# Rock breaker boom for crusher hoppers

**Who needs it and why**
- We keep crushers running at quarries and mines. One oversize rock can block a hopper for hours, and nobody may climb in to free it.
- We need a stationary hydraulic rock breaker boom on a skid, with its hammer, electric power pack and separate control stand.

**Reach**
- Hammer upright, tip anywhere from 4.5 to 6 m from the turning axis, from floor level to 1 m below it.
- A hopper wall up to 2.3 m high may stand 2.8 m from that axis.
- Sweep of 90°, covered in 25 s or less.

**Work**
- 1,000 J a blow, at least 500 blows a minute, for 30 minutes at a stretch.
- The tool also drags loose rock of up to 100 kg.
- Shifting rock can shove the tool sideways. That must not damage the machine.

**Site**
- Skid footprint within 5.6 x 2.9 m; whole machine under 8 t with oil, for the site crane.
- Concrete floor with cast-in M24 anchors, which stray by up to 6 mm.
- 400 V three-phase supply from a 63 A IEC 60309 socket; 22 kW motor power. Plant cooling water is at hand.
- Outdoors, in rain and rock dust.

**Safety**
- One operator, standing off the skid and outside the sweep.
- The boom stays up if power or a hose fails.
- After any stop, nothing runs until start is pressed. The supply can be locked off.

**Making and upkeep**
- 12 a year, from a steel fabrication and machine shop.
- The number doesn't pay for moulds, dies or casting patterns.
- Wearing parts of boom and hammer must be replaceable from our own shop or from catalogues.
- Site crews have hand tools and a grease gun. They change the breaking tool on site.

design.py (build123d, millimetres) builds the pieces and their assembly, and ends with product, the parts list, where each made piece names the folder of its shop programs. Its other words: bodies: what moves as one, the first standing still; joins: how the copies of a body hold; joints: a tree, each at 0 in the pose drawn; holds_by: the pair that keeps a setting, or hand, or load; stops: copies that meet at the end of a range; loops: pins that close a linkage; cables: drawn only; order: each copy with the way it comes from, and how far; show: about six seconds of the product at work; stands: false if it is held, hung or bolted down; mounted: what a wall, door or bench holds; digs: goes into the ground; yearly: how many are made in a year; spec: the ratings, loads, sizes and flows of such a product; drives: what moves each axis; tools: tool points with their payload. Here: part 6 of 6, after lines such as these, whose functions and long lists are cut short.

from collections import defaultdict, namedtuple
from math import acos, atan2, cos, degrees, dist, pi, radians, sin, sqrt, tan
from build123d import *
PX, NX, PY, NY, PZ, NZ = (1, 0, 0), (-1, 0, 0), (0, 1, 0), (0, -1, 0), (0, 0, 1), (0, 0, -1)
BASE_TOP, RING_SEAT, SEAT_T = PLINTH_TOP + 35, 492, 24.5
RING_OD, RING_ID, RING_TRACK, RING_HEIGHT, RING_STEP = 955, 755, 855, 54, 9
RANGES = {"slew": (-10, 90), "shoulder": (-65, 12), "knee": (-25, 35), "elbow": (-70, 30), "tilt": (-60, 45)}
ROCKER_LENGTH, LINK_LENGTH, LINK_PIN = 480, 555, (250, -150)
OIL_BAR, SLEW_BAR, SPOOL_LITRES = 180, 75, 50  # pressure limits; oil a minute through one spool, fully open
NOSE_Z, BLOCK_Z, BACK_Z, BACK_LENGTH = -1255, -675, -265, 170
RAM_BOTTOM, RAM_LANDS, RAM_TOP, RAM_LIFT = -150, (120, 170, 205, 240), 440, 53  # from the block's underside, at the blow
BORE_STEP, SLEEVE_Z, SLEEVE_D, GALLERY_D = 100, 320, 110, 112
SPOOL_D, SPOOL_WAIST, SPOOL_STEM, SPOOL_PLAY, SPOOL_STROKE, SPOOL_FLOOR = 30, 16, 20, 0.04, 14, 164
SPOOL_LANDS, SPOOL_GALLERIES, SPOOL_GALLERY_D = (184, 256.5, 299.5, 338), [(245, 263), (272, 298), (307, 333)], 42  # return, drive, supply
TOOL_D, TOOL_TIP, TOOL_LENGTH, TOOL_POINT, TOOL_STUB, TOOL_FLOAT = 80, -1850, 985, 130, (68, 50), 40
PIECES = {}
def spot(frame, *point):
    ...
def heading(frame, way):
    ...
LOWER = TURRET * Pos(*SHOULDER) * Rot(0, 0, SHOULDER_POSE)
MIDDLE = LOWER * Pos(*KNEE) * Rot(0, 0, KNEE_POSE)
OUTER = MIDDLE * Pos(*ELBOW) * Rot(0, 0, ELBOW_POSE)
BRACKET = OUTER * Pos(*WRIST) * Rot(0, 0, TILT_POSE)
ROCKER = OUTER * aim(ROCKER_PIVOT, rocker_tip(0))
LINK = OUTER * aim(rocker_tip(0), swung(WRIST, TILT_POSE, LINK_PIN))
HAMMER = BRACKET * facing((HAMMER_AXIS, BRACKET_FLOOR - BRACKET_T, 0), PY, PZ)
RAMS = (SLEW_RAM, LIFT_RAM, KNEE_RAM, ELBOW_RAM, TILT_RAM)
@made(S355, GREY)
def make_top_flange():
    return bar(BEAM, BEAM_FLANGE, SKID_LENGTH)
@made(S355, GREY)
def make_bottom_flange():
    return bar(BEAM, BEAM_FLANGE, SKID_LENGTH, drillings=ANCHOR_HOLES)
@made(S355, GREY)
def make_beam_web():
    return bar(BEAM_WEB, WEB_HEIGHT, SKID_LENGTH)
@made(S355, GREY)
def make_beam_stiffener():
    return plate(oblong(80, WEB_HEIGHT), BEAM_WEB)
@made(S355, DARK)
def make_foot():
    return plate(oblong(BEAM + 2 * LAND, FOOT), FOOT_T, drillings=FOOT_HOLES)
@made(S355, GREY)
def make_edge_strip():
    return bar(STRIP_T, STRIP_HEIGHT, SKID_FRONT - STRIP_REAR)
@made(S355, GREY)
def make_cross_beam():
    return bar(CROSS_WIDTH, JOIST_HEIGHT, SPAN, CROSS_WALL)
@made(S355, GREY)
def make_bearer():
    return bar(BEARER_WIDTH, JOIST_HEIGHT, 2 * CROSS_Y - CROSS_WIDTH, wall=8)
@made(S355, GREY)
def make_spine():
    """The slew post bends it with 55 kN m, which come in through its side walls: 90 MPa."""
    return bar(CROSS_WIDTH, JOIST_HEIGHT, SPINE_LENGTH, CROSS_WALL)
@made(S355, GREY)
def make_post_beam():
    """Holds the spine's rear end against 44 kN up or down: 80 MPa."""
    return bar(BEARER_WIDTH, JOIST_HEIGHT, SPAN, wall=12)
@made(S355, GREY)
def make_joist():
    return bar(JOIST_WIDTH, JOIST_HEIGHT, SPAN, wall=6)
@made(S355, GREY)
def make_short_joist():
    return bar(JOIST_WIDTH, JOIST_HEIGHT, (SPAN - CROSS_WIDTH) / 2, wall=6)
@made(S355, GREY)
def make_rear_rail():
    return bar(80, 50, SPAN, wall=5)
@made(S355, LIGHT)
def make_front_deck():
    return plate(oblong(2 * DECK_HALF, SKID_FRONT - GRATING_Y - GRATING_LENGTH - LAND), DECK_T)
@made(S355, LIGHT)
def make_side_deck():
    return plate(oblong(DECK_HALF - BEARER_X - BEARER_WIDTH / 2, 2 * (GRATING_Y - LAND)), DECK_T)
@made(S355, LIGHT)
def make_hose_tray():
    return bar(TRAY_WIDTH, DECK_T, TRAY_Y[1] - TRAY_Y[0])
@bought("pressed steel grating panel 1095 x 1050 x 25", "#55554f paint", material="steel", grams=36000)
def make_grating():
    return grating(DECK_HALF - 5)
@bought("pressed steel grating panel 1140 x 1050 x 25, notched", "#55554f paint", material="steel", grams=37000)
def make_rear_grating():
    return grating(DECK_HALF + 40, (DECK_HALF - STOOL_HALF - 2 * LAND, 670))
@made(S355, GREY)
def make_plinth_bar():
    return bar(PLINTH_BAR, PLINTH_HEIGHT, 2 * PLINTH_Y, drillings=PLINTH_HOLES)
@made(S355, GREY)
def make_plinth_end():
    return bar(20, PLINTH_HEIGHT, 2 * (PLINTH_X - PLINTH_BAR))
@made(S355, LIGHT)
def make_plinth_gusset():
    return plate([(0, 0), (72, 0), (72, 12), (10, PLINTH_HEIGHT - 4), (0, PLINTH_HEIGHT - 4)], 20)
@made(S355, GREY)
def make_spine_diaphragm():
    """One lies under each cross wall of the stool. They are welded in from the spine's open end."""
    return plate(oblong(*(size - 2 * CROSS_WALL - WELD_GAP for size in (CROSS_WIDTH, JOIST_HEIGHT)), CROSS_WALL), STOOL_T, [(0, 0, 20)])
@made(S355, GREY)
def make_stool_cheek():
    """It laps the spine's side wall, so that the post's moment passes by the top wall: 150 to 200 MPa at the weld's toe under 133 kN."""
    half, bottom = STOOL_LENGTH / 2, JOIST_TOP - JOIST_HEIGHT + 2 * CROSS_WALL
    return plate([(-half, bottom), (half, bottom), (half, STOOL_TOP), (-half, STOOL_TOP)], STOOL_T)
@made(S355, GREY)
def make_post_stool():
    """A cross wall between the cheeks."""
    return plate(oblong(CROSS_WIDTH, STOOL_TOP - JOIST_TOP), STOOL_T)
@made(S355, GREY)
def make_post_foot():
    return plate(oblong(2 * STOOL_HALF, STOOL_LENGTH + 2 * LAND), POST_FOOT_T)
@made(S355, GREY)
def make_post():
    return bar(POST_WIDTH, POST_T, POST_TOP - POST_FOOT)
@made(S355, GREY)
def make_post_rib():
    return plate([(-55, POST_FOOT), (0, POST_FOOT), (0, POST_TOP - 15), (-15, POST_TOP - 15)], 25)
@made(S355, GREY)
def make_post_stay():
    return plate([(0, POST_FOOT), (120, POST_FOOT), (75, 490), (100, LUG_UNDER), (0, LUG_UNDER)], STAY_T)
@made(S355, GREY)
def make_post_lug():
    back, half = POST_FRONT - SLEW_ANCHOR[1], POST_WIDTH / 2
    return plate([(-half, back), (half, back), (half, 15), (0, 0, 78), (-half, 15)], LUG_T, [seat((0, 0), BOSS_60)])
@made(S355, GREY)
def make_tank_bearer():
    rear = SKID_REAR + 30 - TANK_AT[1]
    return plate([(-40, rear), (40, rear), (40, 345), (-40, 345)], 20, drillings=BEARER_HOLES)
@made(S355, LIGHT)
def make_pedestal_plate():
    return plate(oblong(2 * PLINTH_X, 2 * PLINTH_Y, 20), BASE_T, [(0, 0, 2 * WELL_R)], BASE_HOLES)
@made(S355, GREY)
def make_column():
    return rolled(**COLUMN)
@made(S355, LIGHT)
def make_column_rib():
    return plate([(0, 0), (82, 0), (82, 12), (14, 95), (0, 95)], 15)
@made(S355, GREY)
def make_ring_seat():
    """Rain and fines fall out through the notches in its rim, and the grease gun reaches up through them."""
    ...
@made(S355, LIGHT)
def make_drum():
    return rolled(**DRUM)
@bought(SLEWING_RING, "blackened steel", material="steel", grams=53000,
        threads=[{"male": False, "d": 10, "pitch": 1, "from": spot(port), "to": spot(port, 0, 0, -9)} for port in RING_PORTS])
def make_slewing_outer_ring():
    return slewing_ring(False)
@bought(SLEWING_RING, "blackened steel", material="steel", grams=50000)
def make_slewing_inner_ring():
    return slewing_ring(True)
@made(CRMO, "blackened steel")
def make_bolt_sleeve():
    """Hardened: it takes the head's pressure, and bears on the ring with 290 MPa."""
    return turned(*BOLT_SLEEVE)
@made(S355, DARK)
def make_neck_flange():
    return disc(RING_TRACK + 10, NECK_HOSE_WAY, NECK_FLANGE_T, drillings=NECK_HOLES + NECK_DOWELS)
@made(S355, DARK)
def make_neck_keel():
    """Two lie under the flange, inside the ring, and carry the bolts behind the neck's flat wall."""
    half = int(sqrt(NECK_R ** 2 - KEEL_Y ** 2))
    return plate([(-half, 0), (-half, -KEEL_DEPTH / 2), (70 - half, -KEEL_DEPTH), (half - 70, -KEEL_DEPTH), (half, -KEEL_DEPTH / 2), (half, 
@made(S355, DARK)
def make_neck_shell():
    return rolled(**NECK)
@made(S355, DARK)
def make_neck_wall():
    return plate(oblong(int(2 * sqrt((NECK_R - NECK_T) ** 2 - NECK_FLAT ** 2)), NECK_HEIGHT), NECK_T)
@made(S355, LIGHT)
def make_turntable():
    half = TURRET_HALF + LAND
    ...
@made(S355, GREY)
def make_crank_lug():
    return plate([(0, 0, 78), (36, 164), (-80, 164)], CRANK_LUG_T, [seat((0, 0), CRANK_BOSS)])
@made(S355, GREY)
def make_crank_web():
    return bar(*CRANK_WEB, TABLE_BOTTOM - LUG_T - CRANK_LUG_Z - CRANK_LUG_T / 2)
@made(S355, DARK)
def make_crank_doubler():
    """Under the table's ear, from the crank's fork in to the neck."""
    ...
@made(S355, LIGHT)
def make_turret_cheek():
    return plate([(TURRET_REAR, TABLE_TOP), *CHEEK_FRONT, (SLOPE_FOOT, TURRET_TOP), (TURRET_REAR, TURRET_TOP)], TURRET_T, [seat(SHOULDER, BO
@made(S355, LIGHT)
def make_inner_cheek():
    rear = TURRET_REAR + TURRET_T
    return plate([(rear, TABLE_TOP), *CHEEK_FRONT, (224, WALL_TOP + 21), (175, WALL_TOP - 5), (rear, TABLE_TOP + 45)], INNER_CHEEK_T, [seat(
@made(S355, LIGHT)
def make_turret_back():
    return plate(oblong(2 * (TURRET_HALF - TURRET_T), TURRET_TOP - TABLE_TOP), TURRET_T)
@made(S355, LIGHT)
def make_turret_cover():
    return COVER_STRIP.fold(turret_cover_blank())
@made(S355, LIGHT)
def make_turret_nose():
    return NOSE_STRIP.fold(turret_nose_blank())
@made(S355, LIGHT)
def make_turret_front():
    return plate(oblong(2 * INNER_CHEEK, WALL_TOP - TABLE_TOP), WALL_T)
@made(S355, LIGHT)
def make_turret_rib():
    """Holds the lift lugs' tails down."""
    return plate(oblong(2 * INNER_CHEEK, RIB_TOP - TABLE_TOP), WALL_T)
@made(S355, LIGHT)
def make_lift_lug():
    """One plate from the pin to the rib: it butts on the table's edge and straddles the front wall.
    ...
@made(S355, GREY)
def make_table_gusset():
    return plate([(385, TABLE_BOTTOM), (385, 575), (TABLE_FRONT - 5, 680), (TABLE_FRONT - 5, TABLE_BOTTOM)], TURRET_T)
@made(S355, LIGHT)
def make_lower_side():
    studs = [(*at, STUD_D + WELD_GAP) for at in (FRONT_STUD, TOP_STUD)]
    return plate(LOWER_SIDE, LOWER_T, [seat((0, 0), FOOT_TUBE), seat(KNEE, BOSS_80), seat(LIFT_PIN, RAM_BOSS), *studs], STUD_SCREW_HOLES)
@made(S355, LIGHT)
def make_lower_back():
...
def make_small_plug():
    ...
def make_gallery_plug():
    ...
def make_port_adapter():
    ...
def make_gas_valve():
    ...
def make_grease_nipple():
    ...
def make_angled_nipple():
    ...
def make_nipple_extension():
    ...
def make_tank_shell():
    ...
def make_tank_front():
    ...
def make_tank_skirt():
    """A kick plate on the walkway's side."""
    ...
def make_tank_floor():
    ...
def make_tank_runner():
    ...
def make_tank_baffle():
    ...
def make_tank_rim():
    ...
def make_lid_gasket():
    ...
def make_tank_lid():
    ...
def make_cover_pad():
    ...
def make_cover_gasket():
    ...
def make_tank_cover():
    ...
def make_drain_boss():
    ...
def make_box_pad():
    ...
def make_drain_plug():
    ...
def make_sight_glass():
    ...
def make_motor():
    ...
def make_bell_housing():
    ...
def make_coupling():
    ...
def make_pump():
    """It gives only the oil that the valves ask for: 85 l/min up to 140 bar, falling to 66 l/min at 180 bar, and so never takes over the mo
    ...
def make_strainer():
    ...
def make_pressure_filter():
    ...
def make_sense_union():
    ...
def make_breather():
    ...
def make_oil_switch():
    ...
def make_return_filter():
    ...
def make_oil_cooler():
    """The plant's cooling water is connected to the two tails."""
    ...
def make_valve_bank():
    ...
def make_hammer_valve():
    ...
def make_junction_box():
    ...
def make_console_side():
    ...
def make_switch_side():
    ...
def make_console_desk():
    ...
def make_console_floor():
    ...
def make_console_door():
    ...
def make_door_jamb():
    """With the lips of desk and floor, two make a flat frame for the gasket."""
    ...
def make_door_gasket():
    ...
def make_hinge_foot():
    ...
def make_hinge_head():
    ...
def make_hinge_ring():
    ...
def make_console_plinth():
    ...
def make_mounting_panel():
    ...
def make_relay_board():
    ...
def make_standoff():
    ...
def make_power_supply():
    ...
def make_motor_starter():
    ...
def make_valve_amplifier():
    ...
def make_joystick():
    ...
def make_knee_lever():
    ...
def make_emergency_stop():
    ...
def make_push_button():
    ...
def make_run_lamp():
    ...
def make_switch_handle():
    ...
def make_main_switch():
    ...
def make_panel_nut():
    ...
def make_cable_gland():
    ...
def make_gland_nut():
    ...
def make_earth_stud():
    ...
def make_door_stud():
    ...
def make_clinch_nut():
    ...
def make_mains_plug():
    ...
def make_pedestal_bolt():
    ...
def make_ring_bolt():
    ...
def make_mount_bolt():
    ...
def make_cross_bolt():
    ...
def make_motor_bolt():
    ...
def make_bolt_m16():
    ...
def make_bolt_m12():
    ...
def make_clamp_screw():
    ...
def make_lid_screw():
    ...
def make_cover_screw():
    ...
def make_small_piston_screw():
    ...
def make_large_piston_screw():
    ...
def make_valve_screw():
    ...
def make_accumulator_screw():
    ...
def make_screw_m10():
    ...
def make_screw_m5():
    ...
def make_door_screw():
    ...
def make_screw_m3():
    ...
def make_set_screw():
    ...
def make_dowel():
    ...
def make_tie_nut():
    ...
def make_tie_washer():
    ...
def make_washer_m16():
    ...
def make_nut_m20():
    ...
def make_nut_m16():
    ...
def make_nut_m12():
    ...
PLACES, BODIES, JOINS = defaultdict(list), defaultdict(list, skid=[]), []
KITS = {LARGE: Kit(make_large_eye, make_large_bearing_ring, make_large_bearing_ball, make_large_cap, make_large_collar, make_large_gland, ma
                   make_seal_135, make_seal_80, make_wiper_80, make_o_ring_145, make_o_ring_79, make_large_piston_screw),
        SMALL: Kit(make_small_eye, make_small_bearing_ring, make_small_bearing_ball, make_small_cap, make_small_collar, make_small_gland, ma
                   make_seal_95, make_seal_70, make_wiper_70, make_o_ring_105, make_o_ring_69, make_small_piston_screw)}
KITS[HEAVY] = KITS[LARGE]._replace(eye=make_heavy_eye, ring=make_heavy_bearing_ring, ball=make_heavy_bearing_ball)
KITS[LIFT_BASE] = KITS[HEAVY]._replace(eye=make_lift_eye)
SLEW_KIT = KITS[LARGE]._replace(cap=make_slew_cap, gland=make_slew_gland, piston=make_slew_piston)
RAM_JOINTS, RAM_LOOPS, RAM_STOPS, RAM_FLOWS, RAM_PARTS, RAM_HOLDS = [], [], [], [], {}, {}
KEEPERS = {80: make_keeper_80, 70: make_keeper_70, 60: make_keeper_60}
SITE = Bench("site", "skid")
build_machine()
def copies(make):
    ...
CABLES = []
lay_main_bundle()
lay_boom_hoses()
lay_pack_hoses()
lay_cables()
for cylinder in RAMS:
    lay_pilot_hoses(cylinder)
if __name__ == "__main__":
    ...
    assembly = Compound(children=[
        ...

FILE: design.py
        *copies(make_tilt_rod),  # Tilt rod
        *copies(make_seal_135),  # Seal 135
        *copies(make_seal_95),  # Seal 95
        *copies(make_seal_80),  # Seal 80
        *copies(make_seal_70),  # Seal 70
        *copies(make_wiper_80),  # Wiper 80
        *copies(make_wiper_70),  # Wiper 70
        *copies(make_step_seal_80),  # Step seal 80
        *copies(make_step_seal_70),  # Step seal 70
        *copies(make_gas_seal),  # Gas seal
        *copies(make_o_ring_145),  # O ring 145
        *copies(make_o_ring_143),  # O ring 143
        *copies(make_o_ring_105),  # O ring 105
        *copies(make_o_ring_103),  # O ring 103
        *copies(make_o_ring_79),  # O ring 79
        *copies(make_o_ring_69),  # O ring 69
        *copies(make_o_ring_29),  # O ring 29
        *copies(make_o_ring_17),  # O ring 17
        *copies(make_holding_valve),  # Holding valve

        *copies(make_slew_valve),  # Slew valve
        *copies(make_lower_tube),  # Lower tube
        *copies(make_long_lower_tube),  # Long lower tube
        *copies(make_outer_tube),  # Outer tube
        *copies(make_hammer_feed_tube),  # Hammer feed tube
        *copies(make_hammer_return_tube),  # Hammer return tube
        *copies(make_tilt_out_tube),  # Tilt out tube
        *copies(make_tilt_in_tube),  # Tilt in tube
        *copies(make_hood_tube),  # Hood tube
        *copies(make_comb_saddle),  # Comb saddle
        *copies(make_comb_cap),  # Comb cap
        *copies(make_twin_saddle),  # Twin saddle
        *copies(make_twin_cap),  # Twin cap
        *copies(make_hose_hoop),  # Hose hoop
        *copies(make_hose_guard),  # Hose guard
        *copies(make_table_grommet),  # Table grommet
        *copies(make_hose_union),  # Hose union
        *copies(make_long_hose_union),  # Long hose union
        *copies(make_cradle_plate),  # Cradle plate
        *copies(make_cradle_flange),  # Cradle flange
        *copies(make_cradle_gusset),  # Cradle gusset
        *copies(make_cradle_key),  # Cradle key
        *copies(make_back_head),  # Back head
        *copies(make_cylinder_block),  # Cylinder block
        *copies(make_front_head),  # Front head
        *copies(make_tie_rod),  # Tie rod
        *copies(make_hammer_piston),  # Hammer piston
        *copies(make_seal_sleeve),  # Seal sleeve
        *copies(make_lower_tool_bush),  # Lower tool bush
        *copies(make_upper_tool_bush),  # Upper tool bush
        *copies(make_moil_point),  # Moil point
        *copies(make_tool_retainer),  # Tool retainer
        *copies(make_nose_collar),  # Nose collar
        *copies(make_retainer_plug),  # Retainer plug
        *copies(make_valve_block),  # Valve block
        *copies(make_spool),  # Spool
        *copies(make_spool_cap),  # Spool cap
        *copies(make_accumulator),  # Accumulator
        *copies(make_small_plug),  # Small plug
        *copies(make_gallery_plug),  # Gallery plug
        *copies(make_port_adapter),  # Port adapter
        *copies(make_gas_valve),  # Gas valve
        *copies(make_grease_nipple),  # Grease nipple
        *copies(make_angled_nipple),  # Angled nipple
        *copies(make_nipple_extension),  # Nipple extension
        *copies(make_tank_shell),  # Tank shell
        *copies(make_tank_front),  # Tank front
        *copies(make_tank_skirt),  # Tank skirt
        *copies(make_tank_floor),  # Tank floor
        *copies(make_tank_runner),  # Tank runner
        *copies(make_tank_baffle),  # Tank baffle
        *copies(make_tank_rim),  # Tank rim
        *copies(make_lid_gasket),  # Lid gasket
        *copies(make_tank_lid),  # Tank lid
        *copies(make_cover_pad),  # Cover pad
        *copies(make_cover_gasket),  # Cover gasket
        *copies(make_tank_cover),  # Tank cover
        *copies(make_drain_boss),  # Drain boss
        *copies(make_box_pad),  # Box pad
        *copies(make_drain_plug),  # Drain plug
        *copies(make_sight_glass),  # Sight glass
        *copies(make_motor),  # Motor
        *copies(make_bell_housing),  # Bell housing
        *copies(make_coupling),  # Coupling
        *copies(make_pump),  # Pump
        *copies(make_strainer),  # Strainer
        *copies(make_pressure_filter),  # Pressure filter
        *copies(make_sense_union),  # Sense union
        *copies(make_breather),  # Breather
        *copies(make_oil_switch),  # Oil switch
        *copies(make_return_filter),  # Return filter
        *copies(make_oil_cooler),  # Oil cooler
        *copies(make_valve_bank),  # Valve bank
        *copies(make_hammer_valve),  # Hammer valve
        *copies(make_junction_box),  # Junction box
        *copies(make_console_side),  # Console side
        *copies(make_switch_side),  # Switch side
        *copies(make_console_desk),  # Console desk
        *copies(make_console_floor),  # Console floor
        *copies(make_console_door),  # Console door
        *copies(make_door_jamb),  # Door jamb
        *copies(make_door_gasket),  # Door gasket
        *copies(make_hinge_foot),  # Hinge foot
        *copies(make_hinge_head),  # Hinge head
        *copies(make_hinge_ring),  # Hinge ring
        *copies(make_console_plinth),  # Console plinth
        *copies(make_mounting_panel),  # Mounting panel
        *copies(make_relay_board),  # Relay board
        *copies(make_standoff),  # Standoff
        *copies(make_power_supply),  # Power supply
        *copies(make_motor_starter),  # Motor starter
        *copies(make_valve_amplifier),  # Valve amplifier
        *copies(make_joystick),  # Joystick
        *copies(make_knee_lever),  # Knee lever
        *copies(make_emergency_stop),  # Emergency stop
        *copies(make_push_button),  # Push button
        *copies(make_run_lamp),  # Run lamp
        *copies(make_switch_handle),  # Switch handle
        *copies(make_main_switch),  # Main switch
        *copies(make_panel_nut),  # Panel nut
        *copies(make_cable_gland),  # Cable gland
        *copies(make_gland_nut),  # Gland nut
        *copies(make_earth_stud),  # Earth stud
        *copies(make_door_stud),  # Door stud
        *copies(make_clinch_nut),  # Clinch nut
        *copies(make_mains_plug),  # Mains plug
        *copies(make_pedestal_bolt),  # Pedestal bolt
        *copies(make_ring_bolt),  # Ring bolt
        *copies(make_mount_bolt),  # Mount bolt
        *copies(make_cross_bolt),  # Cross bolt
        *copies(make_motor_bolt),  # Motor bolt
        *copies(make_bolt_m16),  # Bolt m16
        *copies(make_bolt_m12),  # Bolt m12
        *copies(make_clamp_screw),  # Clamp screw
        *copies(make_lid_screw),  # Lid screw
        *copies(make_cover_screw),  # Cover screw
        *copies(make_small_piston_screw),  # Small piston screw
        *copies(make_large_piston_screw),  # Large piston screw
        *copies(make_valve_screw),  # Valve screw
        *copies(make_accumulator_screw),  # Accumulator screw
        *copies(make_screw_m10),  # Screw m10
        *copies(make_screw_m5),  # Screw m5
        *copies(make_door_screw),  # Door screw
        *copies(make_screw_m3),  # Screw m3
        *copies(make_set_screw),  # Set screw
        *copies(make_dowel),  # Dowel
        *copies(make_tie_nut),  # Tie nut
        *copies(make_tie_washer),  # Tie washer
        *copies(make_washer_m16),  # Washer m16
        *copies(make_nut_m20),  # Nut m20
        *copies(make_nut_m16),  # Nut m16
        *copies(make_nut_m12),  # Nut m12
    ])


def hinge(name, on, moves, frame, **more):
    return {"name": name, "type": "hinge", "on": on, "moves": moves, "at": spot(frame), "axis": heading(frame, PZ), **more}


def boom_axis(name, on, moves, frame, **more):
    """A hinge that its cylinder moves and stops."""
    # It is held by the oil that the counterbalance valves shut in between barrel and piston seal, not by that seal's friction
    return hinge(name, on, moves, frame, range=RANGES[name], holds_by=RAM_HOLDS[name], **more)


def cylinder_drive(ram):
    piston, rod = (pi * d ** 2 / 4 for d in (ram.size.bore, ram.size.rod))
    relief = SLEW_BAR if ram.axis == "slew" else OIL_BAR
    lifting = piston if ram.axis in ("shoulder", "knee") else piston - rod
    return {"joint": f"{ram.axis} stroke", "by": RAM_PARTS[ram.axis], "rated": round(lifting * (relief - 10) / 10, -3), "peak": round(piston * relief / 10, -3),
            "speed": round(SPOOL_LITRES * 1e6 / 60 / piston), "brake": True}


def hammer_slide(name, moves, frame, travel):
    return {"name": name, "type": "slide", "on": "hammer", "moves": moves, "at": spot(frame), "axis": heading(HAMMER, PZ), "range": travel}


RAM_TRAVEL = [BORE_STEP - RAM_LANDS[0], SLEEVE_Z - RAM_LANDS[-1]]
SPOOL = PLACES[make_spool][0]

product = {
    "name": "Hydraulic rock breaker boom on a skid",
    "yearly": 12,
    "pieces": PIECES,
    "bodies": BODIES,
    "joins": JOINS,
    "joints": [
        boom_axis("slew", "skid", "turret", Pos(0, 0, RING_SEAT + RING_HEIGHT / 2)),
        boom_axis("shoulder", "turret", "lower boom", LOWER),  # fully down, the arm reaches below the floor, into the hopper
        boom_axis("knee", "lower boom", "middle boom", MIDDLE),
        boom_axis("elbow", "middle boom", "outer arm", OUTER, after={"knee": RANGES["knee"][1]}),  # no interlock: the operator keeps the tool off the machine
        boom_axis("tilt", "outer arm", "hammer", BRACKET),
        hinge("rocker", "outer arm", "rockers", ROCKER),
        hinge("link", "rockers", "link", LINK),
        *RAM_JOINTS,
        hammer_slide("blow", "hammer piston", HAMMER * Pos(0, 0, BLOCK_Z), RAM_TRAVEL),
        {**hammer_slide("tool float", "tool", HAMMER * Pos(0, 0, NOSE_Z), [0, TOOL_FLOAT]), "holds_by": "load"},
        {**hammer_slide("spool", "spool", SPOOL * Pos(0, 0, SPOOL_LANDS[0]), [0, SPOOL_STROKE]), "holds_by": "load"},  # oil moves it both ways
    ],
    "loops": [{"between": ["link", "hammer"], "at": spot(BRACKET, *LINK_PIN), "axis": heading(BRACKET, PZ)}, *RAM_LOOPS],
    "stops": [
        *RAM_STOPS,
        {"joint": "blow", "at": RAM_TRAVEL[0], "between": ["Hammer piston-1", "Cylinder block-1"]},
        {"joint": "blow", "at": RAM_TRAVEL[1], "between": ["Hammer piston-1", "Seal sleeve-1"]},
        {"joint": "tool float", "at": 0, "between": ["Moil point-1", "Tool retainer-1"]},
        {"joint": "tool float", "at": TOOL_FLOAT, "between": ["Moil point-1", "Upper tool bush-1"]},
        {"joint": "spool", "at": 0, "between": ["Spool-1", "Valve block-1"]},
        {"joint": "spool", "at": SPOOL_STROKE, "between": ["Spool-1", "Spool cap-1"]},
    ],
    # A cylinder is rated on the side that lifts, 10 bar under its pressure limit, and peaks pushing at that limit; its counterbalance valves are the brake.
    # The blow is rated by the oil that lifts the piston at 140 bar, and peaks with oil and gas driving it down.
    "drives": [
        *(cylinder_drive(ram) for ram in RAMS),
        {"joint": "blow", "by": ["Cylinder block-1", "Hammer piston-1"], "rated": 14000, "peak": 30000, "speed": 9500},
    ],
    # The hammer is the boom's payload, and is drawn; the tool may drag 100 kg of rock besides.
    "tools": [{"on": "Moil point-1", "at": spot(HAMMER, 0, 0, TOOL_TIP), "payload_kg": 100}],
    # 400 V, 3 phases, 45 A: from the 63 A plug (4 x 10 mm2) through the lockable main switch to the motor starter with its breaker, and from there through the
    #   terminal box to the 22 kW motor (42 A). The earth core goes to the console's stud, its door, the terminal box and the motor.
    # 24 V, 10 A: from the power supply to the relay board (J1), fused at 8 A. One chain feeds relay, contactor (J3) and lamp (J2): emergency stop (J2), the starter's
    #   overload and phase contacts, oil switch (J3), stop and start (J2). The relay's contact and the contactor's auxiliary contact, in series, bridge start. So any stop
    #   or trip drops the pump, the lamp and the valve amplifier (J4), and nothing runs again until start is pressed.
    # The amplifier turns each joystick's travel into a ramped current for one of the bank's ten proportional solenoids, so an axis goes from a creep to full speed;
    #   the firing button switches the hammer valve's two. They pass J4, J5, the 12-core cable and the terminal box: 1.25 A each at most, and 7.5 A with all that two hands can work.
    # The counterbalance valves on the cylinders hold the booms without power. There are no encoders: the operator closes the loop.
    "cables": CABLES,
    "order": SITE.steps,
    "show": [
        {"move": {"slew": 55, "shoulder": 5, "knee": 6, "elbow": 14, "tilt": -25}, "seconds": 2},
        {"move": {"shoulder": -14, "knee": 8, "elbow": 16, "tilt": -6}, "seconds": 1.2},
        {"move": {"tool float": TOOL_FLOAT}, "seconds": 0.2},
        *[{"move": {"blow": lift, "spool": shift}, "seconds": 0.12} for _ in range(4) for lift, shift in ((RAM_LIFT, SPOOL_STROKE), (0, 0))],
        {"move": {"tool float": 0, "shoulder": 8, "knee": 18, "elbow": -40, "tilt": 20}, "seconds": 1.2},
        {"move": {"slew": 0, "shoulder": 0, "knee": 0, "elbow": 0, "tilt": 0}, "seconds": 1.5},
    ],
    "stands": False,
    "mounted": ["Foot-1", "Foot-2", "Foot-3", "Foot-4", "Console plinth-1", "Console plinth-2"],
    "digs": ["Moil point-1"],
    "spec": {"grams": 6400000, "volts": 400, "watts": 22000, "flows": RAM_FLOWS,
             "loads": [*({"in": tube, "bar": OIL_BAR} for tube, _ in RAM_PARTS.values()),
                       *({"in": wall, "bar": 0.1} for wall in ("Tank shell-1", "Tank lid-1", "Tank cover-1"))]},  # the tank breathes
}
